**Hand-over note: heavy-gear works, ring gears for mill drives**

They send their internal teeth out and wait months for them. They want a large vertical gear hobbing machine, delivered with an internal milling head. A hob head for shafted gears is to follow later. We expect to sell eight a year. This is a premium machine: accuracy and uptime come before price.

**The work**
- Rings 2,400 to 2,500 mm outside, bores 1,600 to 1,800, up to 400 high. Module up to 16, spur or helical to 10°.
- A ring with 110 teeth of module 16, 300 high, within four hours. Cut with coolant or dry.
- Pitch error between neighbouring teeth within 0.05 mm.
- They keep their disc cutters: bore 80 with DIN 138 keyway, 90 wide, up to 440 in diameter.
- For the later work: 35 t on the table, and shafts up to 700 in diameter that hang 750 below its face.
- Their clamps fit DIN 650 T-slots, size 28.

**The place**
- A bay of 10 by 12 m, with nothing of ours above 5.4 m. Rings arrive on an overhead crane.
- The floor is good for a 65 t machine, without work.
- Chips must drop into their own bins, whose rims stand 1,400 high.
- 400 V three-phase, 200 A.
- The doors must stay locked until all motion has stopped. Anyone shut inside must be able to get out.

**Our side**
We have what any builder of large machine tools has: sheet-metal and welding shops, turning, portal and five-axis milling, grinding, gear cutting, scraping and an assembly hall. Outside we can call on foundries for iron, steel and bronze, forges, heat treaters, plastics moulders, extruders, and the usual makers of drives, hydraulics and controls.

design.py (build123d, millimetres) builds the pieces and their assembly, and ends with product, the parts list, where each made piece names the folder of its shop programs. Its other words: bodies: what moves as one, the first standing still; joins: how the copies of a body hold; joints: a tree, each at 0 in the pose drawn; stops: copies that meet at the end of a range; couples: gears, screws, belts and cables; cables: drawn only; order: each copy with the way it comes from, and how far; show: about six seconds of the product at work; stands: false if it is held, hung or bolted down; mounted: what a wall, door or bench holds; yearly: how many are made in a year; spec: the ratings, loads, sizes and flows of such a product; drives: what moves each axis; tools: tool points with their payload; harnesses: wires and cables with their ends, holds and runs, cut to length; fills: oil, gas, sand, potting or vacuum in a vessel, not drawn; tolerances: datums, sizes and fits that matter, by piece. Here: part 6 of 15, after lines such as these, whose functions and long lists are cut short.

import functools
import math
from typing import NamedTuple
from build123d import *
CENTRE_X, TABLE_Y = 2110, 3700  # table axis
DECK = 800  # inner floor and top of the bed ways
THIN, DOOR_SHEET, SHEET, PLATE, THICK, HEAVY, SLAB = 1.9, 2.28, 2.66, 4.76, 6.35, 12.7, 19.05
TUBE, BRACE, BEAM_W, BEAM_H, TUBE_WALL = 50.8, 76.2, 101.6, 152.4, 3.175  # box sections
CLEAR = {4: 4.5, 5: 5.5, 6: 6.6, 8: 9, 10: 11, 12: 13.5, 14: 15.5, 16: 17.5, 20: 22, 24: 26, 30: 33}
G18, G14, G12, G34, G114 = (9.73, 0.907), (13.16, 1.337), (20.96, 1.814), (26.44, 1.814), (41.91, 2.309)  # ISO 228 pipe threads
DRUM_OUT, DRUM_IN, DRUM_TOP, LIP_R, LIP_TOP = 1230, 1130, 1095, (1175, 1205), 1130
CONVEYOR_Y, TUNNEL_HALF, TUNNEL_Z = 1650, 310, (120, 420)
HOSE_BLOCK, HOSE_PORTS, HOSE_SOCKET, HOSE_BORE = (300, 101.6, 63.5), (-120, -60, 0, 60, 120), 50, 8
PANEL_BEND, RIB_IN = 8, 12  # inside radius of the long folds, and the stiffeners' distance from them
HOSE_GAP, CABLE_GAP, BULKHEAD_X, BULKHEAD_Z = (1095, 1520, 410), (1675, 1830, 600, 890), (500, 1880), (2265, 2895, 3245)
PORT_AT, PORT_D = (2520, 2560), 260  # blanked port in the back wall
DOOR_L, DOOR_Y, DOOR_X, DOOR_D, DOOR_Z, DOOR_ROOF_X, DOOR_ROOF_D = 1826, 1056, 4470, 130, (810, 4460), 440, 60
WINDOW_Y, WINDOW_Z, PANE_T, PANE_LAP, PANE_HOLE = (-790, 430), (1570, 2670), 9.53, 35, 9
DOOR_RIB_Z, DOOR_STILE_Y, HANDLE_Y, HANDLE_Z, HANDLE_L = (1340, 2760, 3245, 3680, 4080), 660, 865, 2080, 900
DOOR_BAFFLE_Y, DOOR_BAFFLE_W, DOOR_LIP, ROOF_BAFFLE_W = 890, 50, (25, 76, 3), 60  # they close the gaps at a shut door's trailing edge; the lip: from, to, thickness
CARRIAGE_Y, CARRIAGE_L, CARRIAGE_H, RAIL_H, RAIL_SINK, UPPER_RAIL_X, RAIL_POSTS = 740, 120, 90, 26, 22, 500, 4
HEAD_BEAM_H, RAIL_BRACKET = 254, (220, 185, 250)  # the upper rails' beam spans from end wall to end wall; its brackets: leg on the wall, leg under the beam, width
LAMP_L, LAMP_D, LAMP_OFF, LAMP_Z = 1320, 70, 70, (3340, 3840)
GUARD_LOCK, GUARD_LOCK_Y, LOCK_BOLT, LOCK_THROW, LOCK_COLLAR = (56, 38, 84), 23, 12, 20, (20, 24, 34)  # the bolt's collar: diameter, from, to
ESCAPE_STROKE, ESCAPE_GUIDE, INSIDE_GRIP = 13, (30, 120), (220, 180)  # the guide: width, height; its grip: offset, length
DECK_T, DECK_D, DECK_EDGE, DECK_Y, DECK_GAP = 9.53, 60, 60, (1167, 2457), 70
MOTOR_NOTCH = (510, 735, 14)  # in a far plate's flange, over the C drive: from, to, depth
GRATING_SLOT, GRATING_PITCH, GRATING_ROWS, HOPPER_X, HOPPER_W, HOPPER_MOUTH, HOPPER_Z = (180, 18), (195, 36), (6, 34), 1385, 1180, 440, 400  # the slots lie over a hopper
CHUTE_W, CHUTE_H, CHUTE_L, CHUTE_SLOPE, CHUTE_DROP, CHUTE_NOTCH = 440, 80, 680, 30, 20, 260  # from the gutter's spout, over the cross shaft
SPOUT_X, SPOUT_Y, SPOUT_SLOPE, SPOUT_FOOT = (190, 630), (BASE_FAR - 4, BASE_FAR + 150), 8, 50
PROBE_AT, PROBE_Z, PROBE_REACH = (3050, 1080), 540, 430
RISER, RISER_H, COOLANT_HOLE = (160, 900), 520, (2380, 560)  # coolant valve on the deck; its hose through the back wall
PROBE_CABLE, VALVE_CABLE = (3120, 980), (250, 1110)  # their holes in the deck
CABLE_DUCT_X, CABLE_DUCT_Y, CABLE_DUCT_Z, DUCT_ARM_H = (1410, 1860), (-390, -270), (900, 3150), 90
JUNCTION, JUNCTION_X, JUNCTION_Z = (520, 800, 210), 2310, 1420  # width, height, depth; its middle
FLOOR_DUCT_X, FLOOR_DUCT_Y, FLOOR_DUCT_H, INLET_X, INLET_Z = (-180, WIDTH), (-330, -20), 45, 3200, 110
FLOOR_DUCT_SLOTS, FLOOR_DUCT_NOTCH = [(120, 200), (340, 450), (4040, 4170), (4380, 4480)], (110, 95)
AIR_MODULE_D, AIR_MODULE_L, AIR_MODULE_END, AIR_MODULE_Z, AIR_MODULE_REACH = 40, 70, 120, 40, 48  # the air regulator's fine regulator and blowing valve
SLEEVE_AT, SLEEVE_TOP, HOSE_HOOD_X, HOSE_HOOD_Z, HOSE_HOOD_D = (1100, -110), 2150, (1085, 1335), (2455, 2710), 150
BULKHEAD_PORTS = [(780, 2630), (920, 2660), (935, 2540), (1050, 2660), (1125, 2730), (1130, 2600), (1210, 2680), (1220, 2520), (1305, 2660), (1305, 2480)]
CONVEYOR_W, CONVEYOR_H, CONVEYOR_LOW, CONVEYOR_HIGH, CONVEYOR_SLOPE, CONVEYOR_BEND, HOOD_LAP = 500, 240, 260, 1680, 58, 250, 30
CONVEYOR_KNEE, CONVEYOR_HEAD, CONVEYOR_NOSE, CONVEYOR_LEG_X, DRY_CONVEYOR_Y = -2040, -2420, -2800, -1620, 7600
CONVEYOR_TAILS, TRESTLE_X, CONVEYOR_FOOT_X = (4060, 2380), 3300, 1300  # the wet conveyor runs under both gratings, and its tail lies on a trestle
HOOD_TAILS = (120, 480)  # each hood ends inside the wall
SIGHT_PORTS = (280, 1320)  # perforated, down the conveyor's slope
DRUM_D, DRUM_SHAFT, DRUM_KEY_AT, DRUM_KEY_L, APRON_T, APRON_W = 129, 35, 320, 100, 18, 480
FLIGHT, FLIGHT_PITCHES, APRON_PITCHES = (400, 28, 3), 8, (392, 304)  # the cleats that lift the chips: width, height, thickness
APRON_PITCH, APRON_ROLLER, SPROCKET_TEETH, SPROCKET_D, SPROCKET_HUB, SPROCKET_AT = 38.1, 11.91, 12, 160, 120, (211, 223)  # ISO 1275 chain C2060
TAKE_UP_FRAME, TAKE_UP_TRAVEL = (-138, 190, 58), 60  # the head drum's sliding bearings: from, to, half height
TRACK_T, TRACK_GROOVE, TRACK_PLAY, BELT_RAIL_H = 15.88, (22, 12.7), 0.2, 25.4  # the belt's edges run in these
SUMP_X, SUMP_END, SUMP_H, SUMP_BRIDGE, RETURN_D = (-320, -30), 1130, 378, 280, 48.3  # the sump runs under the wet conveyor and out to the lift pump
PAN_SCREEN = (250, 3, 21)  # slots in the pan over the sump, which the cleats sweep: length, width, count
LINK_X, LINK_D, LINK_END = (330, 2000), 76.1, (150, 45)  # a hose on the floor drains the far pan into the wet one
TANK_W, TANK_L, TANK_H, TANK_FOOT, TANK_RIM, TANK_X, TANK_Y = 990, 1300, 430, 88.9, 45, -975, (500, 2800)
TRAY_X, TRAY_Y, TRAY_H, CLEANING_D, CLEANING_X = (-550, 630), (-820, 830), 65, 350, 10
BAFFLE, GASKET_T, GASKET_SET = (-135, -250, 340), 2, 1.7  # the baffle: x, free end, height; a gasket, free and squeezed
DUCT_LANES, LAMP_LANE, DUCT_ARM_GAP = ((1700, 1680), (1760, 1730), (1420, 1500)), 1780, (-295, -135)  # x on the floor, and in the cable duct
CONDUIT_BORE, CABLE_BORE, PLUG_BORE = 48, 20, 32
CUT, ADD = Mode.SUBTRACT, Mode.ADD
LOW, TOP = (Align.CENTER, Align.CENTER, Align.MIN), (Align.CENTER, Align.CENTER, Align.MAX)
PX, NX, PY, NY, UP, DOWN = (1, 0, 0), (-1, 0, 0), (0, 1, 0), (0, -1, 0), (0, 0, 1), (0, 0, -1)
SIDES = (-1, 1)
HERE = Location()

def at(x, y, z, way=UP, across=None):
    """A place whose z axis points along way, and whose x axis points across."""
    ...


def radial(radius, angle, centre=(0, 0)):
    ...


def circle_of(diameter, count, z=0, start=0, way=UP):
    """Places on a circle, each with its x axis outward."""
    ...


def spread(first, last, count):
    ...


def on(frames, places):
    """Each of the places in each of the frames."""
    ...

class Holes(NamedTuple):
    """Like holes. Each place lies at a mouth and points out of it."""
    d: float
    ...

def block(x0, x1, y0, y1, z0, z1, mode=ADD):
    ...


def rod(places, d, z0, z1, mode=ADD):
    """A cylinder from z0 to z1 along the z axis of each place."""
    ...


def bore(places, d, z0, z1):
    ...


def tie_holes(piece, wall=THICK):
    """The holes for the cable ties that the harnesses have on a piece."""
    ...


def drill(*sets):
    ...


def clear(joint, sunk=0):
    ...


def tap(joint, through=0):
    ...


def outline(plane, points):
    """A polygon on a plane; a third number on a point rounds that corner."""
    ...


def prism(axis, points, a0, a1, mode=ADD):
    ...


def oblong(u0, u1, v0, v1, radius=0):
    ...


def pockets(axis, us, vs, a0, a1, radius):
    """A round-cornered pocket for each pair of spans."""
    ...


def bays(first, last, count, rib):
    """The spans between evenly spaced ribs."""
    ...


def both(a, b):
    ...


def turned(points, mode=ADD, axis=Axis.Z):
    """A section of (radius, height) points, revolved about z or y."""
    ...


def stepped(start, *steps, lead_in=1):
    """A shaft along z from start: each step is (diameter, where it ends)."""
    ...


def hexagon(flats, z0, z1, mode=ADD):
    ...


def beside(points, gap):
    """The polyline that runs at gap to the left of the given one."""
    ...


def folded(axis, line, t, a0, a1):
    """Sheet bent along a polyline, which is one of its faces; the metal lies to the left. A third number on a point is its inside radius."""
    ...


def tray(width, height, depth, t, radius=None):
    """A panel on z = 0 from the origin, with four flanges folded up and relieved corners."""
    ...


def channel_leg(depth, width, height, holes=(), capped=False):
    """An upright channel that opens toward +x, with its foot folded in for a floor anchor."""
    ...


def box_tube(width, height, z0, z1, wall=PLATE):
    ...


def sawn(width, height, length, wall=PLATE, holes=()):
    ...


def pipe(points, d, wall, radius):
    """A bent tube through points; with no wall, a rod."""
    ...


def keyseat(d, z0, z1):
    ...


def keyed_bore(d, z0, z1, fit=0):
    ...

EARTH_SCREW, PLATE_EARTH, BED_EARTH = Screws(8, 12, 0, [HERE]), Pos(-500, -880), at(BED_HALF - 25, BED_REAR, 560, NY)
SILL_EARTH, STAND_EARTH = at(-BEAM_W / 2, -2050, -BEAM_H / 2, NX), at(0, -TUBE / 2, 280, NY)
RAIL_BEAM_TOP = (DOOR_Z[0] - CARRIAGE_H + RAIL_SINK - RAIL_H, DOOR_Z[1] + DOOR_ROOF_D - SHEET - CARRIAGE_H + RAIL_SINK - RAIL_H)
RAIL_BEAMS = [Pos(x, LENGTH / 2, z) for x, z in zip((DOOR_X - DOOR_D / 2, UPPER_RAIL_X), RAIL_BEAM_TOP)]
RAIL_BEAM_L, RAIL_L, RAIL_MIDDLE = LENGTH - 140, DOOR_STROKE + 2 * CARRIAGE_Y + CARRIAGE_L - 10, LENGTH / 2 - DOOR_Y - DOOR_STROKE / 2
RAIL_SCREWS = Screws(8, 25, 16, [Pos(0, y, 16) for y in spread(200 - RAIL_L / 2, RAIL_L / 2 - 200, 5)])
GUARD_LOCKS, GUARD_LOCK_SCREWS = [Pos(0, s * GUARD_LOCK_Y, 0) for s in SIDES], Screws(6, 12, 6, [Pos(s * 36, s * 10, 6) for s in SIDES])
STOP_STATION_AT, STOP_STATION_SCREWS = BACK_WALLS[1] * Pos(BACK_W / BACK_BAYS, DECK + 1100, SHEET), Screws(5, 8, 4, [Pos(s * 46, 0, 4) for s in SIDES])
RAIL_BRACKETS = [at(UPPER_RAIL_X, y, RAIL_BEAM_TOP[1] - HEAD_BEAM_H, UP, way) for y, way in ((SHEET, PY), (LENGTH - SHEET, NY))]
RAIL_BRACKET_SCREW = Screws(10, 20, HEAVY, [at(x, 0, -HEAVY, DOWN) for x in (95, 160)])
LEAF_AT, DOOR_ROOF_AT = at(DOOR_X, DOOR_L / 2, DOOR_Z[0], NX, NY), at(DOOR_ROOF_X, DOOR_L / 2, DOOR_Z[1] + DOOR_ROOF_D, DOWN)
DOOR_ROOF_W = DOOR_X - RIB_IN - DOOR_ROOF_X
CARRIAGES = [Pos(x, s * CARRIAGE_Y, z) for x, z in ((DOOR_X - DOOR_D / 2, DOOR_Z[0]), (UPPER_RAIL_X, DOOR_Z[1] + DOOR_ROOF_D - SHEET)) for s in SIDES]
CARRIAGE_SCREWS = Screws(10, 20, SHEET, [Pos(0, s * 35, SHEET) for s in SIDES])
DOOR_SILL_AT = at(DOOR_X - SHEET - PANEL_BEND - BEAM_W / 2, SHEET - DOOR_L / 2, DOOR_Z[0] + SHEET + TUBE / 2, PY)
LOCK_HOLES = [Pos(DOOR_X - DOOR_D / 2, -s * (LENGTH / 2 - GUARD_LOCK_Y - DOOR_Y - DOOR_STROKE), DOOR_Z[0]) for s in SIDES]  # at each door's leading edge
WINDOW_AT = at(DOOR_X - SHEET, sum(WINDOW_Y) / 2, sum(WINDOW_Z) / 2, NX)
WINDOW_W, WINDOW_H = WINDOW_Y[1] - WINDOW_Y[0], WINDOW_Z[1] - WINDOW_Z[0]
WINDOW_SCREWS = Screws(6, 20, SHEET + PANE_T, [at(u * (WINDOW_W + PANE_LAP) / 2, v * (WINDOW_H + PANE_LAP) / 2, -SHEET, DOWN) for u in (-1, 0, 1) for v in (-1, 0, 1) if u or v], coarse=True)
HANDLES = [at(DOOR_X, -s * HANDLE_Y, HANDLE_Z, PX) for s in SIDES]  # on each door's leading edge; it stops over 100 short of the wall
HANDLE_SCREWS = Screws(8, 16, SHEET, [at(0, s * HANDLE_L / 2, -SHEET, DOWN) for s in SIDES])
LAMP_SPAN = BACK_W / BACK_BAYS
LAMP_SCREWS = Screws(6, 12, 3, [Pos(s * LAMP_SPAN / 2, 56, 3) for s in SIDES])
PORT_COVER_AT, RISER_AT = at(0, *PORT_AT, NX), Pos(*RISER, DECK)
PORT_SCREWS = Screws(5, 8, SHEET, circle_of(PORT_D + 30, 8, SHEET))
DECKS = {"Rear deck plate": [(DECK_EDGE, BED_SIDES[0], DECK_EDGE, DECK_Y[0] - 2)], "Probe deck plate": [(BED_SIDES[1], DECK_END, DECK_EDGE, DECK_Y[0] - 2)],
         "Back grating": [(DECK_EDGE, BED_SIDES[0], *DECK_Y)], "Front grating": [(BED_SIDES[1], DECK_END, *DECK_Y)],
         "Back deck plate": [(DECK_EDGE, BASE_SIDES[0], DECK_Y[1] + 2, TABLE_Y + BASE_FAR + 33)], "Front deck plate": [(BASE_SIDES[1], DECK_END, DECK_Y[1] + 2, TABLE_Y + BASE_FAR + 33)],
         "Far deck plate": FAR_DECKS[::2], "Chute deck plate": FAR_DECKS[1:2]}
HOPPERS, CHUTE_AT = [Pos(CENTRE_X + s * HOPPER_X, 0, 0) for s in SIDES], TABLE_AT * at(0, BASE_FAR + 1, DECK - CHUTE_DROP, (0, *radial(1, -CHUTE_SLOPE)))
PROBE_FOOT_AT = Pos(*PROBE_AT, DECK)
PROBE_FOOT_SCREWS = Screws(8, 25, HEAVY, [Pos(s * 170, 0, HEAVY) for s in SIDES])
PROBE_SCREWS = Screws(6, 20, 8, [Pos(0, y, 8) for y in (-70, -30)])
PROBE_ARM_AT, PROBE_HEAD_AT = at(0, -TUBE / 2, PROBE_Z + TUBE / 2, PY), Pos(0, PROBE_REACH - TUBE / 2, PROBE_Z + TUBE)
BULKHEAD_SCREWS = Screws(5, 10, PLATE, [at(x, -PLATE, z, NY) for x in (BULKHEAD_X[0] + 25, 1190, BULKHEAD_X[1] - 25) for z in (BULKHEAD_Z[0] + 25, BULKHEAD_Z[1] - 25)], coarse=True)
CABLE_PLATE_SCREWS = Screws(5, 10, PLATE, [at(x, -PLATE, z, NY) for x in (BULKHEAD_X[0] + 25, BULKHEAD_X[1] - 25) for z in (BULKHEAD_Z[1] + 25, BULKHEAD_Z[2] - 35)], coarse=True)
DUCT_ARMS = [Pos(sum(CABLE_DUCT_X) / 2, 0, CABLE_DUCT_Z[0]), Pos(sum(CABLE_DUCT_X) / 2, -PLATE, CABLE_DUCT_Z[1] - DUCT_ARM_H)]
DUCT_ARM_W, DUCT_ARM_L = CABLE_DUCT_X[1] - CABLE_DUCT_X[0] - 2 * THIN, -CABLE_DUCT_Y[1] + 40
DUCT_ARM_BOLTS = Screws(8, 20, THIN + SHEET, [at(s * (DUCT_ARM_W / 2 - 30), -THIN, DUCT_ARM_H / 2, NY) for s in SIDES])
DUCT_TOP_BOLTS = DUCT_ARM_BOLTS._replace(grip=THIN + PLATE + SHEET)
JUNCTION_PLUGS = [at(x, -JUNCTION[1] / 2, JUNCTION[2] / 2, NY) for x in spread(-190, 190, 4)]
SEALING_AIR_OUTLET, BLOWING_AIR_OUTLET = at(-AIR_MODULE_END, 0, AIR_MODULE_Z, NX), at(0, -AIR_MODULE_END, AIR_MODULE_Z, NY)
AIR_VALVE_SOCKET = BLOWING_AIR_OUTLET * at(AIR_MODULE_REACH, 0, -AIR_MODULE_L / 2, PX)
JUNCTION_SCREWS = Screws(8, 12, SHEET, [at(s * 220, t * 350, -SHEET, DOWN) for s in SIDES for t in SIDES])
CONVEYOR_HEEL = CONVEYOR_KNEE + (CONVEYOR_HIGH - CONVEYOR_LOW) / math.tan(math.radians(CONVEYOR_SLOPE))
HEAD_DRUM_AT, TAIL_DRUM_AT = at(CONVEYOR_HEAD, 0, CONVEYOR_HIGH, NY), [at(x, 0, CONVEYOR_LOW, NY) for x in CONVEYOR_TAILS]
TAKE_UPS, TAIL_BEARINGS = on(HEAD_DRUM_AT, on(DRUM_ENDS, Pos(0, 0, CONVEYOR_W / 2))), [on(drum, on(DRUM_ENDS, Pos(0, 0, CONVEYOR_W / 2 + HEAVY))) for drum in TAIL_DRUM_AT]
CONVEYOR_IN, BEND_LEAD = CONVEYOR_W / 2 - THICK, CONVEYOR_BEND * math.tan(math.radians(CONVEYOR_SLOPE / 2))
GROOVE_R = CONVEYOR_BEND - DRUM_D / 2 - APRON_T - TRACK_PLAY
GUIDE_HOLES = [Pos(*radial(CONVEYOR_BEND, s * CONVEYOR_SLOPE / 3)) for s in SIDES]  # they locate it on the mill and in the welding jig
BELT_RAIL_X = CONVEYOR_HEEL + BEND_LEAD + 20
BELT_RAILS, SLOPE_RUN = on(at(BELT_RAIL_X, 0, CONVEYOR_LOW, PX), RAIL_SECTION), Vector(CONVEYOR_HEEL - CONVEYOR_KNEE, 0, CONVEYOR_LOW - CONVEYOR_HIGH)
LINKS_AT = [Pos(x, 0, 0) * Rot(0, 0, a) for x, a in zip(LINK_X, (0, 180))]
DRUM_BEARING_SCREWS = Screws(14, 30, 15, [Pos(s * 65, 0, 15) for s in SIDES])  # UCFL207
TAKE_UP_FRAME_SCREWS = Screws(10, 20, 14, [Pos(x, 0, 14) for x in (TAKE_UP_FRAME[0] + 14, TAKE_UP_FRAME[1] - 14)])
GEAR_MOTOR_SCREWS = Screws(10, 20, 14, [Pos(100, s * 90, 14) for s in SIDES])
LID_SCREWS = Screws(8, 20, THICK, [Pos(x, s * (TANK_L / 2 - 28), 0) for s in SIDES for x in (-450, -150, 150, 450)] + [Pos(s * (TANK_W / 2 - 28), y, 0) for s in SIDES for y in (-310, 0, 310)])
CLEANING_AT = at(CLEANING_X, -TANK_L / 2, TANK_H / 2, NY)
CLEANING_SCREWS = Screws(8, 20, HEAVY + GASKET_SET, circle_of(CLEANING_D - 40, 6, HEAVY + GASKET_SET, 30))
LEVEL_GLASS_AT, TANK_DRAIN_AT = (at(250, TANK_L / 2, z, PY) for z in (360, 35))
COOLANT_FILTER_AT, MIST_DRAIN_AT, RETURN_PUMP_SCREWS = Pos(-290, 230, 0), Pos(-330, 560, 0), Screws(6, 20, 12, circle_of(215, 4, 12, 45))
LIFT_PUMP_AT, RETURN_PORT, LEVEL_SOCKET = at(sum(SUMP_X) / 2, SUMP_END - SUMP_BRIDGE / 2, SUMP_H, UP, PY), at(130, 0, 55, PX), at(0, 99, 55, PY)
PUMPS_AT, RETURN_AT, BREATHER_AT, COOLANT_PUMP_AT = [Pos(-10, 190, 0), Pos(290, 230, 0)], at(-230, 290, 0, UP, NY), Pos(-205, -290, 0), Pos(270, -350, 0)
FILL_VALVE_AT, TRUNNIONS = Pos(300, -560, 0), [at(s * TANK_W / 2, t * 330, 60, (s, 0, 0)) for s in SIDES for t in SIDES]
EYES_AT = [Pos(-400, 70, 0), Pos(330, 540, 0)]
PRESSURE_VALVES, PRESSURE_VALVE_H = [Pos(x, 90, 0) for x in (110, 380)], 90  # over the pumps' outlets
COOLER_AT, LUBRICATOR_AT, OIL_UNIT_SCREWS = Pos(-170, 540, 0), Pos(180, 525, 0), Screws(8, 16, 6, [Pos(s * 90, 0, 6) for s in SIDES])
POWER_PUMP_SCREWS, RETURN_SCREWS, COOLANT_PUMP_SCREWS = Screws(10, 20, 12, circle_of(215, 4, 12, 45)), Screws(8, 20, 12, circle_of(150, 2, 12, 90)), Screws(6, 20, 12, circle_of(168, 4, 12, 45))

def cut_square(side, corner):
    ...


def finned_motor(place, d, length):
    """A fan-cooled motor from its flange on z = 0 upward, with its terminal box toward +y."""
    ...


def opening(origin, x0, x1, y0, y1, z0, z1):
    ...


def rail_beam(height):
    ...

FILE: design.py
def make_sill_beam():
    with BuildPart() as beam:
        rail_beam(BEAM_H)
        tap(GUARD_LOCK_SCREWS.on(GUARD_LOCKS), PLATE)
        drill(tie_holes("Sill beam"))
        tap(EARTH_SCREW.on(SILL_EARTH), PLATE)
    return beam.part


def make_head_beam():
    with BuildPart() as beam:
        rail_beam(HEAD_BEAM_H)
        tap(RAIL_BRACKET_SCREW.on(RAIL_BRACKETS).seen_from(RAIL_BEAMS[1]), PLATE)
    return beam.part


def make_sill_post():
    return channel_leg((-35, 35), 100, RAIL_BEAM_TOP[0] - BEAM_H, capped=True)


def make_rail_bracket():
    """Screwed under an end of the head beam, it leads the load into the plane of the end wall, over a stud."""
    on_wall, under_beam, width = RAIL_BRACKET
    with BuildPart() as bracket:
        folded("Y", [(under_beam, 0), (0, 0, 22), (0, -on_wall)], HEAVY, -width / 2, width / 2)
        clear(RAIL_BRACKET_SCREW)
    return bracket.part


def rail_section(grow, base):
    half = [(14 + grow, -grow), (14 + grow, 8), (10 + grow, 12), (14 + grow, 16), (14 + grow, RAIL_H + grow)]
    return [(x, z + base) for x, z in half + [(-x, z) for x, z in half[::-1]]]


def make_door_rail():
    with BuildPart() as rail:
        prism("Y", rail_section(0, 0), -RAIL_L / 2, RAIL_L / 2)
        clear(RAIL_SCREWS, RAIL_H)
    return rail.part


def make_door_carriage():
    with BuildPart() as carriage:
        block(-35, 35, -CARRIAGE_L / 2, CARRIAGE_L / 2, -CARRIAGE_H, 0)
        prism("Y", rail_section(0.05, RAIL_SINK - CARRIAGE_H - RAIL_H), -CARRIAGE_L, CARRIAGE_L, CUT)
        tap(CARRIAGE_SCREWS)
    return carriage.part


def door_leaf(handle):
    origin = LEAF_AT.inverse()
    with BuildPart() as leaf:
        tray(DOOR_L, DOOR_Z[1] - DOOR_Z[0], DOOR_D, SHEET, PANEL_BEND)
        opening(origin, DOOR_X - SHEET, DOOR_X, *WINDOW_Y, *WINDOW_Z)
        for joint in (WINDOW_SCREWS.on(WINDOW_AT), HANDLE_SCREWS.on(handle), CARRIAGE_SCREWS.on(CARRIAGES[:2])):
            clear(joint.on(origin))
        bore(on(origin, LOCK_HOLES), LOCK_BOLT + 2, 0, SHEET)  # for the guard lock
    return leaf.part


def make_door_leaf():
    return door_leaf(HANDLES[0])


def make_far_door_leaf():
    return door_leaf(HANDLES[1])


def edge_strip(x0, x1, span, thickness):
    with BuildPart() as strip:
        block(x0, x1, RIB_IN - span / 2, span / 2 - RIB_IN, 0, thickness)
    return strip.part


def make_door_baffle():
    return edge_strip(0, DOOR_BAFFLE_W, DOOR_Z[1] - DOOR_Z[0], SHEET)


def make_door_lip():
    return edge_strip(*DOOR_LIP[:2], DOOR_Z[1] - DOOR_Z[0], -DOOR_LIP[2])


def make_roof_baffle():
    return edge_strip(0, ROOF_BAFFLE_W, DOOR_ROOF_W, SHEET)


def make_door_roof():
    with BuildPart() as roof:
        tray(DOOR_ROOF_W, DOOR_L, DOOR_ROOF_D, SHEET, PANEL_BEND)
        clear(CARRIAGE_SCREWS.on(CARRIAGES[2:]).seen_from(DOOR_ROOF_AT))
    return roof.part


def make_door_rib():
    return sawn(TUBE, TUBE, DOOR_L - 2 * RIB_IN, TUBE_WALL)


def make_door_stile():
    return sawn(TUBE, TUBE, DOOR_RIB_Z[1] - DOOR_RIB_Z[0] - TUBE, TUBE_WALL)


def door_bottom_rail_holes():
    seats = CARRIAGE_SCREWS.on(CARRIAGES[:2]).places
    sets = [Holes(CLEAR[CARRIAGE_SCREWS.d], PLATE, on(seats, at(0, 0, 0, DOWN))), Holes(25, PLATE, on(seats, Pos(0, 0, TUBE))),
            Holes(LOCK_BOLT + 2, PLATE, on(LOCK_HOLES, [at(0, 0, SHEET, DOWN), Pos(0, 0, SHEET + TUBE)]))]
    return [holes.seen_from(DOOR_SILL_AT) for holes in sets]


def make_door_bottom_rail():
    """Welded between the leaf's side flanges, it takes the carriages and the lock's bolt."""
    return sawn(BEAM_W, TUBE, DOOR_L - 2 * SHEET, holes=door_bottom_rail_holes())


def make_escape_release_guide():
    (wide, high), (offset, long), rib = ESCAPE_GUIDE, INSIDE_GRIP, DOOR_D / 2 - SHEET - TUBE
    with BuildPart() as guide:
        block(-rib, rib, -wide / 2, wide / 2, -high / 2, high / 2)
        block(rib - 6, rib, -offset, 0, -20, 20)
        prism("Y", oblong(-58, rib, -long / 2, long / 2, 12), -offset - 10, 10 - offset)  # the grip
        prism("Y", oblong(-42, rib - 6, 16 - long / 2, long / 2 - 16, 8), -offset - 10, 10 - offset, CUT)
        bore(HERE, LOCK_BOLT + 0.1, -high, high)
        bore(HERE, 18.1, -5 - ESCAPE_STROKE / 2, 5 + ESCAPE_STROKE / 2)
    return guide.part


def make_escape_release_rod():
    """Struck from inside, it pushes the lock's bolt down out of the door, which also opens the safety channels."""
    with BuildPart() as plunger:
        stepped(DOOR_Z[0] - DOOR_RIB_Z[0] + ESCAPE_STROKE - 1, (LOCK_BOLT, ESCAPE_STROKE / 2 - 5), (18, ESCAPE_STROKE / 2 + 5), (LOCK_BOLT, 90), (34, 110), lead_in=2)
    return plunger.part


def make_door_pane():
    with BuildPart() as pane:
        Box(WINDOW_W + 2 * PANE_LAP, WINDOW_H + 2 * PANE_LAP, PANE_T, align=LOW)
        bore(WINDOW_SCREWS.places, PANE_HOLE, -WINDOW_SCREWS.grip, 0)
    return pane.part


def make_window_frame():
    with BuildPart() as frame:
        with Locations((0, 0, PANE_T)):
            Box(WINDOW_W + 2 * PANE_LAP, WINDOW_H + 2 * PANE_LAP, PLATE, align=LOW)
            Box(WINDOW_W, WINDOW_H, PLATE, align=LOW, mode=CUT)
        tap(WINDOW_SCREWS, PLATE)
    return frame.part


def make_door_handle():
    with BuildPart() as handle:
        rod(at(0, 0, 50, PY), 30, -HANDLE_L / 2, HANDLE_L / 2)
        for y0, y1 in both(HANDLE_L / 2 - 15, HANDLE_L / 2 + 15):
            prism("Y", [(-18, 0), (18, 0), (18, 68, 17), (-18, 68, 17)], y0, y1)
        tap(HANDLE_SCREWS)
    return handle.part


def make_guard_lock_case():
    (length, width, height), (collar, low, high) = GUARD_LOCK, LOCK_COLLAR
    with BuildPart() as case:
        Box(*GUARD_LOCK, align=LOW)
        Box(length + 30, width, GUARD_LOCK_SCREWS.grip, align=LOW)
        rod(at(length / 2, -10, 40, PX), 12, 0, 14)  # M12 socket
        bore(HERE, collar + 0.1, low, high + LOCK_THROW)
        bore(HERE, LOCK_BOLT + 0.1, low, height)
        clear(GUARD_LOCK_SCREWS)
    return case.part


def make_guard_lock_bolt():
    collar, low, high = LOCK_COLLAR
    with BuildPart() as bolt:
        stepped(low, (collar, high), (LOCK_BOLT, GUARD_LOCK[2]), lead_in=2)
    return bolt.part


def make_stop_station():
    with BuildPart() as station:
        prism("Z", oblong(-36, 36, -40, 40, 8), 0, 56)
        block(-54, 54, -10, 10, 0, STOP_STATION_SCREWS.grip)
        turned([(0, 56), (15, 56), (15, 67), (10, 67), (10, 77), (20, 77), (20, 93, 8), (0, 93)])
        rod(at(0, -40, 28, NY), 12, 0, 14)  # M12 socket
        clear(STOP_STATION_SCREWS)
    return station.part


def make_machine_lamp():
    axis = at(0, 0, LAMP_OFF, PX)
    with BuildPart() as lamp:
        rod(axis, LAMP_D, -LAMP_L / 2, LAMP_L / 2)
        for x0, x1 in both(LAMP_SPAN / 2 - 12, LAMP_SPAN / 2 + 12):
            rod(axis, LAMP_D + 14, x0, x1)
            prism("X", [(-66, 0), (66, 0), (66, 3), (25, 3), (25, LAMP_OFF), (-25, LAMP_OFF), (-25, 3), (-66, 3)], x0, x1)
        clear(LAMP_SCREWS)
    return lamp.part


def make_port_cover():
    with BuildPart() as cover:
        rod(HERE, PORT_D + 60, 0, SHEET)
        clear(PORT_SCREWS)
    return cover.part


def deck_at(plate):
    return at(plate[0], plate[3], DECK, DOWN)

def deck_plate(name):
    x0, x1, y0, y1 = DECKS[name][0]
    with BuildPart() as plate:
        tray(x1 - x0, y1 - y0, DECK_D, DECK_T)
        if name.endswith("grating"):
            with Locations((HOPPERS[x0 > CENTRE_X].position.X - x0, (y1 - y0) / 2)):
                with GridLocations(*GRATING_PITCH, *GRATING_ROWS):
                    Box(*GRATING_SLOT, DECK_T, align=LOW, mode=CUT)
        if name.startswith("Chute"):
            block(CENTRE_X - x0 - CHUTE_W / 2, CENTRE_X - x0 + CHUTE_W / 2, y1 - y0 - CHUTE_NOTCH, y1 - y0, 0, DECK_D, CUT)
        if name.startswith("Far"):
            block(*MOTOR_NOTCH[:2], y1 - y0 - DECK_T, y1 - y0, DECK_D - MOTOR_NOTCH[2], DECK_D, CUT)
        if name.startswith("Rear"):
            bore(deck_at(DECKS[name][0]).inverse() * RISER_AT, G114[0] + 0.6, -DECK_T, 0)
            bore(deck_at(DECKS[name][0]).inverse() * Pos(*VALVE_CABLE, DECK), CABLE_BORE, -DECK_T, 0)
        if name.startswith("Probe"):
            tap(PROBE_FOOT_SCREWS.on(PROBE_FOOT_AT).seen_from(deck_at(DECKS[name][0])), DECK_T)
            bore(deck_at(DECKS[name][0]).inverse() * Pos(*PROBE_CABLE, DECK), CABLE_BORE, -DECK_T, 0)
        drill(tie_holes(name))
    return plate.part


def make_rear_deck_plate():
    return deck_plate("Rear deck plate")


def make_probe_deck_plate():
    return deck_plate("Probe deck plate")


def make_back_grating():
    return deck_plate("Back grating")


def make_front_grating():
    return deck_plate("Front grating")


def make_back_deck_plate():
    return deck_plate("Back deck plate")


def make_front_deck_plate():
    return deck_plate("Front deck plate")


def make_far_deck_plate():
    return deck_plate("Far deck plate")


def make_chute_deck_plate():
    return deck_plate("Chute deck plate")


def make_grating_hopper():
    """Hangs in a grating, and leads what falls through it into the wet conveyor."""
    near, far, top, (back, front) = DECK_Y[0] + DECK_T, DECK_Y[1] - DECK_T, DECK - DECK_D, (CONVEYOR_Y + s * HOPPER_MOUTH / 2 for s in SIDES)
    with BuildPart() as hopper:
        folded("X", [(near, top + 25), (near, top - 15), (back, HOPPER_Z), (front, HOPPER_Z), (far, top - 15), (far, top + 25)], SHEET, -HOPPER_W / 2, HOPPER_W / 2)
        pockets("Z", [(25 - HOPPER_W / 2, HOPPER_W / 2 - 25)], [(back + 15, front - 15)], HOPPER_Z, HOPPER_Z + SHEET, 10)
    return hopper.part


def make_gutter_chute():
    cos, sin = radial(1, CHUTE_SLOPE)
    with BuildPart() as chute:
        folded("Z", [(CHUTE_W / 2, -CHUTE_H), (CHUTE_W / 2, 0), (-CHUTE_W / 2, 0), (-CHUTE_W / 2, -CHUTE_H)], SHEET, 0, CHUTE_L)
        prism("X", [(-CHUTE_DROP / cos, 0), (-CHUTE_H, (CHUTE_H * cos - CHUTE_DROP) / sin), (-CHUTE_H, 0)], -CHUTE_W, CHUTE_W, CUT)  # flush with the deck
    return chute.part


def make_gutter_spout():
    """Closes the gutter's far end. Its two floors fall from under the gutter's lip to the chute."""
    (x0, x1), (near, far), rise = SPOUT_X, SPOUT_Y, math.tan(math.radians(SPOUT_SLOPE))
    floor_at = Pos(x0, 0, DECK + (x0 + SHEET - CHUTE_W / 2) * rise) * Rot(0, -SPOUT_SLOPE, 0)
    edge = [tuple((floor_at * Pos(x, 0, z)).position)[::2] for x, z in ((0, 10), (x1 - x0 + 6, 10))]
    half = [*edge, (edge[-1][0] + (edge[-1][1] - DECK) * rise, DECK), (x1 + SPOUT_FOOT, DECK), (x1 + SPOUT_FOOT, LIP_TOP, 30)]
    with BuildPart() as floor:
        folded("X", [(near, 0), (far, 0), (far, 20)], SHEET, 0, x1 - x0)
    with BuildPart() as spout:
        add(floor_at * floor.part)
        mirror(about=Plane.YZ)
        prism("Y", half + [(-x, *rest) for x, *rest in half[::-1]], far - SHEET, far)
    return spout.part


def make_deck_leg():
    return channel_leg((-22, 22), 64, DECK - DECK_T)


def make_probe_foot():
    with BuildPart() as foot:
        Box(400, BRACE, HEAVY, align=LOW)
        clear(PROBE_FOOT_SCREWS)
    return foot.part


def make_probe_post():
    return sawn(TUBE, TUBE, PROBE_Z - HEAVY, holes=[tie_holes("Probe post")])


def make_probe_arm():
    with BuildPart() as arm:
        box_tube(TUBE, TUBE, 0, PROBE_REACH)
        tap(PROBE_SCREWS.on(PROBE_HEAD_AT).seen_from(PROBE_ARM_AT), PLATE)
    return arm.part


def make_runout_probe():
    with BuildPart() as probe:
        block(-18, 18, -85, 60, 0, PROBE_SCREWS.grip)
        for d, y0, y1 in ((60, 5, 60), (95, 60, 290), (50, 290, 330)):
            rod(at(0, 0, 0, PY), d, y0, y1)
        clear(PROBE_SCREWS)
    return probe.part


# ---------------------------------------------------------------- Fittings of the end wall
def make_bulkhead_plate():
    with BuildPart() as plate:
        block(*BULKHEAD_X, -PLATE, 0, BULKHEAD_Z[0], BULKHEAD_Z[1] - 3)
        bore([at(x, 0, z, NY) for x, z in BULKHEAD_PORTS], G12[0], 0, PLATE)
        clear(BULKHEAD_SCREWS)
    return plate.part


def make_cable_plate():
    with BuildPart() as plate:
        block(*BULKHEAD_X, -PLATE, 0, BULKHEAD_Z[1] + 3, BULKHEAD_Z[2])
        block(CABLE_DUCT_X[0] + 60, CABLE_DUCT_X[1] - 60, -PLATE, 0, CABLE_DUCT_Z[1] - DUCT_ARM_H + 15, CABLE_DUCT_Z[1] - 15, CUT)
        clear(CABLE_PLATE_SCREWS)
        clear(DUCT_TOP_BOLTS.on(DUCT_ARMS[1]))
    return plate.part


def make_bulkhead_elbow():
    with BuildPart() as elbow:
        rod(HERE, G12[0], -25, 0)
        hexagon(27, 0, 12)
        block(-11, 11, -11, 11, 12, 46)
        rod(at(0, 0, 35, NY), 20, 0, 40)
        bore(HERE, HOSE_BORE, -25, 41)
        bore(at(0, 0, 35, NY), HOSE_BORE - 0.5, 0, 40)
    return elbow.part


def make_hose_hood():
    x0, x1 = HOSE_HOOD_X
    with BuildPart() as hood:
        folded("Z", [(x1, 0), (x1, HOSE_HOOD_D), (x0, HOSE_HOOD_D), (x0, 0)], SHEET, *HOSE_HOOD_Z)
        drill(tie_holes("Hose hood"))
    return hood.part


def make_cable_duct():
    (x0, x1), (y0, y1) = CABLE_DUCT_X, CABLE_DUCT_Y
    with BuildPart() as duct:
        folded("Z", [(x0, y1), (x0, y0, 10), (x1, y0, 10), (x1, y1)], THIN, *CABLE_DUCT_Z)
    return duct.part


def make_duct_arm():
    with BuildPart() as arm:
        folded("Y", [(-DUCT_ARM_W / 2, DUCT_ARM_H), (-DUCT_ARM_W / 2, 0), (DUCT_ARM_W / 2, 0), (DUCT_ARM_W / 2, DUCT_ARM_H)], THIN, 5 - DUCT_ARM_L, -5)
        folded("X", [(-DUCT_ARM_L, DUCT_ARM_H), (-DUCT_ARM_L, 0), (0, 0), (0, DUCT_ARM_H)], THIN, 5 - DUCT_ARM_W / 2, DUCT_ARM_W / 2 - 5)
        pockets("Z", [(45 - DUCT_ARM_W / 2, DUCT_ARM_W / 2 - 45)], [DUCT_ARM_GAP], 0, THIN, 20)
        pockets("Y", [(60 - DUCT_ARM_W / 2, DUCT_ARM_W / 2 - 60)], [(15, DUCT_ARM_H - 15)], -THIN, 0, 10)
        clear(DUCT_ARM_BOLTS)
        drill(tie_holes("Duct arm"))
    return arm.part


def make_duct_lid():
    with BuildPart() as lid:
        prism("Z", oblong(*CABLE_DUCT_X, CABLE_DUCT_Y[0], -PLATE - 1, 10), 0, THIN)
    return lid.part


def make_junction_box():
    width, height, depth = JUNCTION
    with BuildPart() as box:
        prism("Z", oblong(-width / 2, width / 2, -height / 2, height / 2, 6), 0, depth - 20)
        prism("Z", oblong(4 - width / 2, width / 2 - 4, 4 - height / 2, height / 2 - 4, 6), 0, depth)
        rod(Pos(90, -240), 170, 0, depth + 12)  # filter fan
        for d in (150, 110, 70):
            bore(Pos(90, -240), d, depth + 2, depth + 12)
            rod(Pos(90, -240), d - 28, depth, depth + 12)
        rod(at(width / 2, -310, depth - 50, PX), 60, 0, 110)  # plug
        with Locations(*JUNCTION_PLUGS):  # multipole plugs
            Box(55, 120, 90, align=LOW)
            Cylinder(20, 125, align=LOW)
        tap(JUNCTION_SCREWS)
    return box.part


def make_floor_duct():
    y0, y1 = FLOOR_DUCT_Y
    with BuildPart() as duct:
        folded("X", [(y1, 0), (y1, FLOOR_DUCT_H, PANEL_BEND), (y0, FLOOR_DUCT_H, PANEL_BEND), (y0, 0)], SHEET, *FLOOR_DUCT_X)
        prism("Z", oblong(HOSE_GAP[0], CABLE_DUCT_X[1], -235, 50, 20), 0, FLOOR_DUCT_H, CUT)
        pockets("Z", FLOOR_DUCT_SLOTS, [(y1 - 90, y1 - 40)], 0, FLOOR_DUCT_H, 8)
        (long, wide), middle = FLOOR_DUCT_NOTCH, (y0 + y1) / 2
        prism("Z", oblong(FLOOR_DUCT_X[0] - 50, FLOOR_DUCT_X[0] + long, middle - wide / 2, middle + wide / 2, 20), 0, FLOOR_DUCT_H, CUT)  # the hoses come in here
        bore([Pos(x, (y0 + y1) / 2, 0) for x in (100, 900, 2500, 4200)], 11, 0, FLOOR_DUCT_H)  # floor anchors
    return duct.part


def make_inlet_valve():
    with BuildPart() as valve:
        stepped(-30, (G114[0], 0), (100, 8), (46, 60), (68, 130), (50, 190))
        block(-8, 8, 0, 60, 87, 103)
        block(-10, 10, 54, 60, 87, 220)
        bore(HERE, 32, -30, 190)
        bore(HERE, G114[0], 168, 190)  # ISO 228 G1 1/4, for the works' air
    return valve.part


def make_air_regulator():
    with BuildPart() as unit:
        hexagon(55, 0, 25)
        rod(HERE, 72, 25, 130)
        rod(HERE, 44, 130, 165)  # knob
        rod([SEALING_AIR_OUTLET, BLOWING_AIR_OUTLET], 24, -AIR_MODULE_END, 0)
        rod([SEALING_AIR_OUTLET, BLOWING_AIR_OUTLET], AIR_MODULE_D, -AIR_MODULE_L, 0)
        rod(SEALING_AIR_OUTLET * at(0, 0, -AIR_MODULE_L / 2, NX), 28, 0, AIR_MODULE_REACH)  # the fine regulator's knob
        rod(AIR_VALVE_SOCKET, 32, -AIR_MODULE_REACH, 0)  # solenoid
        bore(HERE, G114[0], 0, 18)
    return unit.part


def make_coolant_valve():
    with BuildPart() as valve:
        stepped(-30, (G114[0], 0), (90, 10), (46, 50), (85, 190), (42, 290), (68, 370), (42, 420), (56, RISER_H))
        rod(at(0, 0, 120, PY), 60, 0, 130)  # solenoid
        block(0, 60, -8, 8, 322, 338)
        block(54, 60, -10, 10, 322, 460)
        bore(HERE, 32, -30, RISER_H)
    return valve.part


def make_inlet_nut():
    with BuildPart() as nut:
        hexagon(55, 0, 11)
        bore(HERE, G114[0], 0, 11)
    return nut.part


# ---------------------------------------------------------------- Chip conveyors
def conveyor_line(gap, head, tail, less=(0, 0)):
    """A line at gap above the conveyor's middle, from x = head to x = tail, rounded at knee and heel."""
    a, b, c, d = beside([(head, CONVEYOR_HIGH), (CONVEYOR_KNEE, CONVEYOR_HIGH), (CONVEYOR_HEEL, CONVEYOR_LOW), (tail, CONVEYOR_LOW)], gap)
    return [a, (*b, CONVEYOR_BEND + gap - less[0]), (*c, CONVEYOR_BEND - gap - less[1]), d]


def side_plate(k):
    end = CONVEYOR_TAILS[k] + CONVEYOR_H / 2
    top, bottom = conveyor_line(CONVEYOR_H / 2, CONVEYOR_NOSE + 40, end), conveyor_line(-CONVEYOR_H / 2, CONVEYOR_NOSE, end)
    with BuildPart() as side:
        prism("Y", [(*top[0], 5), *top[1:], *bottom[::-1]], -CONVEYOR_W / 2, -CONVEYOR_IN)
        pockets("Y", [(CONVEYOR_NOSE + 70, CONVEYOR_NOSE + 240)], bays(CONVEYOR_HIGH - 36, CONVEYOR_HIGH + 36, 5, 8), -CONVEYOR_W, 0, 3)  # sight slots
        for run in SIGHT_PORTS:
            middle = at(CONVEYOR_KNEE, 0, CONVEYOR_HIGH, NY) * Pos(*radial(run, -CONVEYOR_SLOPE))
            bore(on(middle, [HERE, *circle_of(26, 6), *circle_of(52, 12)]), 8, 0, CONVEYOR_W)
        with BuildSketch(Plane(TAKE_UPS[0])):
            SlotCenterPoint((-TAKE_UP_TRAVEL / 2, 0), (0, 0), DRUM_SHAFT + 5)
        extrude(amount=-THICK, mode=CUT)
        bore(TAIL_DRUM_AT[k], DRUM_SHAFT + 5, 0, CONVEYOR_W)
        bore(DRUM_BEARING_SCREWS.on(TAIL_DRUM_AT[k]).places, CLEAR[DRUM_BEARING_SCREWS.d], 0, CONVEYOR_W)
        for joint in (TAKE_UP_FRAME_SCREWS.on(TAKE_UPS[0]), GEAR_MOTOR_SCREWS.on(TAKE_UPS[0])):
            tap(joint, THICK)
        drill(tie_holes(("Long conveyor side", "Conveyor side")[k]))
    return side.part


def make_long_conveyor_side():
    return side_plate(0)


def make_conveyor_side():
    return side_plate(1)


def make_curve_guide():
    """One run of the belt bends over its rim, the other in its groove."""
    rim, inner = CONVEYOR_BEND + DRUM_D / 2 - TRACK_PLAY, GROOVE_R
    outer, floor = inner + TRACK_GROOVE[0], TRACK_T - TRACK_GROOVE[1]
    section = [(inner - 22, 0), (rim, 0), (rim, TRACK_T), (outer, TRACK_T), (outer, floor), (inner, floor), (inner, TRACK_T), (inner - 22, TRACK_T)]
    with BuildPart() as guide:
        revolve(outline(Plane.XZ.rotated((0, 0, -CONVEYOR_SLOPE / 2)), section), Axis.Z, CONVEYOR_SLOPE)
        bore(GUIDE_HOLES, CLEAR[8], 0, TRACK_T)
    return guide.part


def belt_rail(k):
    with BuildPart() as rail:
        Box(TRACK_T, BELT_RAIL_H, round(CONVEYOR_TAILS[k] - DRUM_D - BELT_RAIL_X, -1), align=LOW)
    return rail.part


def make_long_belt_rail():
    return belt_rail(0)


def make_belt_rail():
    return belt_rail(1)


def make_slope_rail():
    with BuildPart() as rail:
        Box(TRACK_T, BELT_RAIL_H, round(SLOPE_RUN.length - 2 * (BELT_RAIL_X - CONVEYOR_HEEL), -1), align=LOW)
    return rail.part


def make_bearing_pad():
    with BuildPart() as pad:
        prism("Z", oblong(-90, 90, -50, 50, 10), -HEAVY, 0)
        bore(HERE, DRUM_SHAFT + 15, -HEAVY, 0)
        tap(DRUM_BEARING_SCREWS, HEAVY)
    return pad.part


def conveyor_pan(k):
    end = CONVEYOR_TAILS[k] + CONVEYOR_H / 2
    with BuildPart() as pan:
        folded("Y", [*conveyor_line(-CONVEYOR_H / 2, CONVEYOR_HEAD + 150, end, (0, SHEET)), (end, CONVEYOR_LOW + CONVEYOR_H / 2)], SHEET, -CONVEYOR_IN, CONVEYOR_IN)
        bore(LINKS_AT[k], LINK_D + 0.2, 0, CONVEYOR_LOW)
        if k == 0:
            with Locations(*[(sum(SUMP_X) / 2, y, 0) for y in spread(10 - FLIGHT[0] / 2, FLIGHT[0] / 2 - 10, PAN_SCREEN[2])]):
                Box(*PAN_SCREEN[:2], CONVEYOR_LOW, align=LOW, mode=CUT)
    return pan.part


def make_long_conveyor_pan():
    return conveyor_pan(0)


def make_conveyor_pan():
    return conveyor_pan(1)


def pan_elbow(d, radius, reach, low):
    with BuildPart() as elbow:
        pipe([(0, 0, CONVEYOR_LOW - CONVEYOR_H / 2 + SHEET), (0, 0, low), (0, reach, low)], d, 2.6, radius)
    return elbow.part


def make_sump_shell():
    """The conveyor's pan and side close it from above, and its far end folds over to carry the lift pump."""
    with BuildPart() as shell:
        folded("X", [(-CONVEYOR_W / 2, CONVEYOR_LOW - CONVEYOR_H / 2), (-CONVEYOR_W / 2, 0), (SUMP_END, 0), (SUMP_END, SUMP_H), (SUMP_END - SUMP_BRIDGE, SUMP_H)], PLATE, *SUMP_X)
        bore(LIFT_PUMP_AT, 185, -PLATE, 0)
        tap(RETURN_PUMP_SCREWS.on(LIFT_PUMP_AT), PLATE)
    return shell.part


def make_sump_side():
    half, under = CONVEYOR_W / 2, CONVEYOR_LOW - CONVEYOR_H / 2
    with BuildPart() as side:
        prism("X", [(-half, 0, 5), (SUMP_END, 0, 5), (SUMP_END, SUMP_H, 5), (half, SUMP_H), (half, under), (-half, under)], 0, PLATE)
    return side.part


def make_link_elbow():
    return pan_elbow(LINK_D, 95, *LINK_END)


def conveyor_hood(k):
    half = CONVEYOR_W / 2 + HOOD_LAP
    with BuildPart() as hood:
        folded("Y", [(CONVEYOR_NOSE, CONVEYOR_HIGH - CONVEYOR_H / 2), *conveyor_line(CONVEYOR_H / 2, CONVEYOR_NOSE + 40, HOOD_TAILS[k], (0, SHEET))], SHEET, -half, half)
    return hood.part


def make_short_conveyor_hood():
    return conveyor_hood(0)


def make_conveyor_hood():
    return conveyor_hood(1)


def flight_places(k):
    """The middle of each cleat, evenly spaced round the belt."""
    gap, count = DRUM_D / 2 + APRON_T + FLIGHT[1] / 2 - 1, APRON_PITCHES[k] // FLIGHT_PITCHES
    upper, lower = (conveyor_line(s * gap, CONVEYOR_HEAD - gap, CONVEYOR_TAILS[k] + gap) for s in (1, -1))
    path = outline(Plane.XZ, [(*p, gap - 0.1)[:3] for p in upper + lower[::-1]]).face().outer_wire()
    return [at(*(path @ (n / count)), path % (n / count), PY) for n in range(count)]


def conveyor_belt(k):
    """The sprockets' teeth run between the link plates of its two chains."""
    whole, chains, flights = [(-APRON_W / 2, APRON_W / 2)], both(SPROCKET_AT[0] - 0.35, SPROCKET_AT[1] + 0.35), flight_places(k)
    with BuildPart() as belt:  # its hinges and the chains' rollers are left off
        for gap, spans, mode in ((DRUM_D / 2 + APRON_T, whole, ADD), (DRUM_D / 2, whole, CUT), (SPROCKET_D / 2 + 0.1, chains, CUT)):
            upper, lower = (conveyor_line(s * gap, CONVEYOR_HEAD, CONVEYOR_TAILS[k]) for s in (1, -1))
            for span in spans:
                prism("Y", upper + lower[::-1], *span, mode)
                rod([HEAD_DRUM_AT, TAIL_DRUM_AT[k]], 2 * gap, *span, mode)
        with Locations(*flights):
            Box(FLIGHT[0], FLIGHT[1] + 2, FLIGHT[2])
    return belt.part


def make_long_conveyor_belt():
    return conveyor_belt(0)


def make_conveyor_belt():
    return conveyor_belt(1)


def sprocket_gaps():
    """Each has a seat for the chain's roller between two straight flanks."""
    seat, flank = APRON_ROLLER / 2 + 0.1, 25
    apex = APRON_PITCH / 2 / math.sin(math.pi / SPROCKET_TEETH) - seat / math.sin(math.radians(flank))
    return [[(*radial(apex, a), seat), *[radial(30, a + s * flank, radial(apex, a)) for s in SIDES]] for a in ((k + 0.5) * 360 / SPROCKET_TEETH for k in range(SPROCKET_TEETH))]


def make_head_drum():
    """Two sprockets drive the belt's chains; their hubs stay clear of the link plates."""
    half, out, (near, far) = APRON_W / 2, CONVEYOR_W / 2 + 45, SPROCKET_AT
    with BuildPart() as drum:
        stepped(-out, (DRUM_SHAFT, -half), (SPROCKET_HUB, -far), (SPROCKET_D, -near), (60, near), (SPROCKET_D, far), (SPROCKET_HUB, half), (DRUM_SHAFT, out + 135))
        gap = Solid.extrude(outline(Plane.XY.offset(-half - 1), sprocket_gaps()[0]).face(), (0, 0, APRON_W + 2))
        with PolarLocations(0, SPROCKET_TEETH):
            add(gap, mode=CUT)
        keyseat(DRUM_SHAFT, DRUM_KEY_AT, DRUM_KEY_AT + DRUM_KEY_L)
    return drum.part


def make_tail_drum():
    half, out = APRON_W / 2, CONVEYOR_W / 2 + HEAVY + 44
    with BuildPart() as drum:
        stepped(-out, (DRUM_SHAFT, -half), (DRUM_D, 30 - half), (60, half - 30), (DRUM_D, half), (DRUM_SHAFT, out))
    return drum.part


def make_take_up_housing():
    """Its screw pushes the bearing along two guides, and so tensions the belt."""
    (x0, x1, half), sole, screw = TAKE_UP_FRAME, TAKE_UP_FRAME_SCREWS.grip, at(0, 0, 25, PX)
    with BuildPart() as housing:
        prism("Z", oblong(x0, x1, -half, half, 10), 0, sole)
        with BuildSketch():
            SlotCenterPoint((-TAKE_UP_TRAVEL / 2, 0), (0, 0), 64)
        extrude(amount=sole, mode=CUT)
        for y0, y1 in both(44, half):
            block(-44 - TAKE_UP_TRAVEL, 75, y0, y1, 0, 30)
        block(60, 75, -half, half, 0, 38)
        block(-44, 44, -44, 44, 0, 34)
        rod(screw, 12, 44, 145)
        prism("X", [radial(10.4, 60 * k, (0, 25)) for k in range(6)], 145, 153)
        bore(HERE, 50, 0, 34)
        bore(HERE, 72.1, 8.95, 29.05)
        clear(TAKE_UP_FRAME_SCREWS)
    return housing.part


def make_drum_bearing_housing():
    """UCFL207."""
    with BuildPart() as housing:
        prism("Z", [(-99, 0, 15.5), (0, -50.5, 45), (99, 0, 15.5), (0, 50.5, 45)], 0, DRUM_BEARING_SCREWS.grip)
        rod(HERE, 88, 0, 34)
        bore(HERE, 50, 0, 34)
        bore(HERE, 72.1, 8.95, 29.05)
        bore(DRUM_BEARING_SCREWS.places, 16, -DRUM_BEARING_SCREWS.grip, 0)
    return housing.part


def make_drum_bearing_insert():
    with BuildPart() as insert:
        stepped(2, (46, 9), (72, 29), (46, 44))
        bore(HERE, DRUM_SHAFT, 0, 44)
    return insert.part


def make_conveyor_motor_case():
    with BuildPart() as case:
        for y0, y1 in both(60, 105):
            block(-40, 115 + TAKE_UP_TRAVEL, y0, y1, 0, GEAR_MOTOR_SCREWS.grip)
            block(-40, 40, y0, y1, 0, 70)
        prism("Z", cut_square(210, 45), 60, 170)
        rod(HERE, 150, 60, 180)
        rod(at(0, 0, 115, PX), 90, 0, 190)
        finned_motor(at(190, 0, 115, PX, DOWN), 140, 260)
        bore(HERE, 55.1, 0, 180)
        bore(HERE, 80.1, 89.95, 140.05)
        with BuildSketch():  # its torque arms follow the take-up
            for x, y, _ in (place.position for place in GEAR_MOTOR_SCREWS.places):
                SlotCenterPoint((x + TAKE_UP_TRAVEL / 2, y), (x, y), CLEAR[10])
        extrude(amount=GEAR_MOTOR_SCREWS.grip, mode=CUT)
    return case.part


def make_conveyor_motor_shaft():
    with BuildPart() as sleeve:
        stepped(58, (55, 90), (80, 140), (55, 182))
        keyed_bore(DRUM_SHAFT, 0, 182)
    return sleeve.part


def make_conveyor_leg():
    return sawn(TUBE, TUBE, 1080, TUBE_WALL, [tie_holes("Conveyor leg")])


def make_conveyor_foot():
    return sawn(TUBE, TUBE, CONVEYOR_LOW + 60, TUBE_WALL)


def make_tail_trestle():
    top, half = CONVEYOR_LOW - CONVEYOR_H / 2, CONVEYOR_W / 2 + 50
    with BuildPart() as trestle:
        folded("Y", [(-60, 0), (0, 0), (0, top - PLATE), (55, top - PLATE)], PLATE, -half, half)
        bore([Pos(-38, s * (half - 25)) for s in SIDES], CLEAR[10], 0, PLATE)  # floor anchors
    return trestle.part


# ---------------------------------------------------------------- Hydraulic unit and coolant tank
def make_drip_tray():
    with BuildPart() as pan:
        tray(TRAY_X[1] - TRAY_X[0], TRAY_Y[1] - TRAY_Y[0], TRAY_H, SHEET)
    return pan.part


def make_tank_shell():
    half = TANK_L / 2
    with BuildPart() as shell:
        folded("X", [(TANK_RIM - half, TANK_H), (-half, TANK_H), (-half, 0), (half, 0), (half, TANK_H), (half - TANK_RIM, TANK_H)], PLATE, PLATE - TANK_W / 2, TANK_W / 2 - PLATE)
        bore(CLEANING_AT, CLEANING_D - 90, -PLATE, 0)
        tap(CLEANING_SCREWS.on(CLEANING_AT), PLATE)
        bore([LEVEL_GLASS_AT, TANK_DRAIN_AT], G12[0], -PLATE, 0)
        tap(LID_SCREWS.on(Pos(0, 0, TANK_H + THICK)), PLATE)
    return shell.part


def make_tank_side():
    half, rim = TANK_W / 2, TANK_L / 2 - TANK_RIM - 1
    with BuildPart() as side:
        folded("Y", [(half, 0), (half, TANK_H), (half - TANK_RIM, TANK_H)], PLATE, -rim, rim)
        prism("X", [(-TANK_L / 2, 0, 10), (TANK_L / 2, 0, 10), (TANK_L / 2, TANK_H - 12), (-TANK_L / 2, TANK_H - 12)], half - PLATE, half)
        tap(LID_SCREWS.on(Pos(0, 0, TANK_H + THICK)), PLATE)
    return side.part


def make_tank_foot():
    return sawn(TANK_FOOT, TANK_FOOT, 120)


def make_tank_trunnion():
    with BuildPart() as trunnion:
        stepped(0, (32, 50), (50.8, 60))
    return trunnion.part


def make_tank_baffle():
    (x, free, high), wall = BAFFLE, TANK_L / 2 - PLATE
    with BuildPart() as baffle:  # the returning oil goes round it to the pumps
        prism("X", [(free, PLATE), (wall - 20, PLATE), (wall, PLATE + 20), (wall, high), (free, high, 20)], x, x + SHEET)
    return baffle.part


def make_cleaning_cover():
    with BuildPart() as cover:
        rod(HERE, CLEANING_D, GASKET_SET, GASKET_SET + HEAVY)
        clear(CLEANING_SCREWS)
    return cover.part


def make_cleaning_gasket():
    with BuildPart() as gasket:
        turned(oblong(CLEANING_D / 2 - 45, CLEANING_D / 2 - 2, 0, GASKET_T))
        clear(CLEANING_SCREWS)
    return gasket.part


def tank_lid(joint):
    prism("Z", oblong(-TANK_W / 2, TANK_W / 2, -TANK_L / 2, TANK_L / 2, 8), -THICK, 0)
    clear(joint)


def make_oil_tank_lid():
    with BuildPart() as lid:
        tank_lid(LID_SCREWS)
        for places, d in ((PUMPS_AT, 182), (RETURN_AT, 102), ([BREATHER_AT, FILL_VALVE_AT, *PRESSURE_VALVES], G34[0]), (EYES_AT, 16)):
            bore(places, d, -THICK, 0)
        tap(POWER_PUMP_SCREWS.on(PUMPS_AT), THICK)
        tap(RETURN_SCREWS.on(RETURN_AT), THICK)
        tap(OIL_UNIT_SCREWS.on([COOLER_AT, LUBRICATOR_AT]), THICK)
    return lid.part
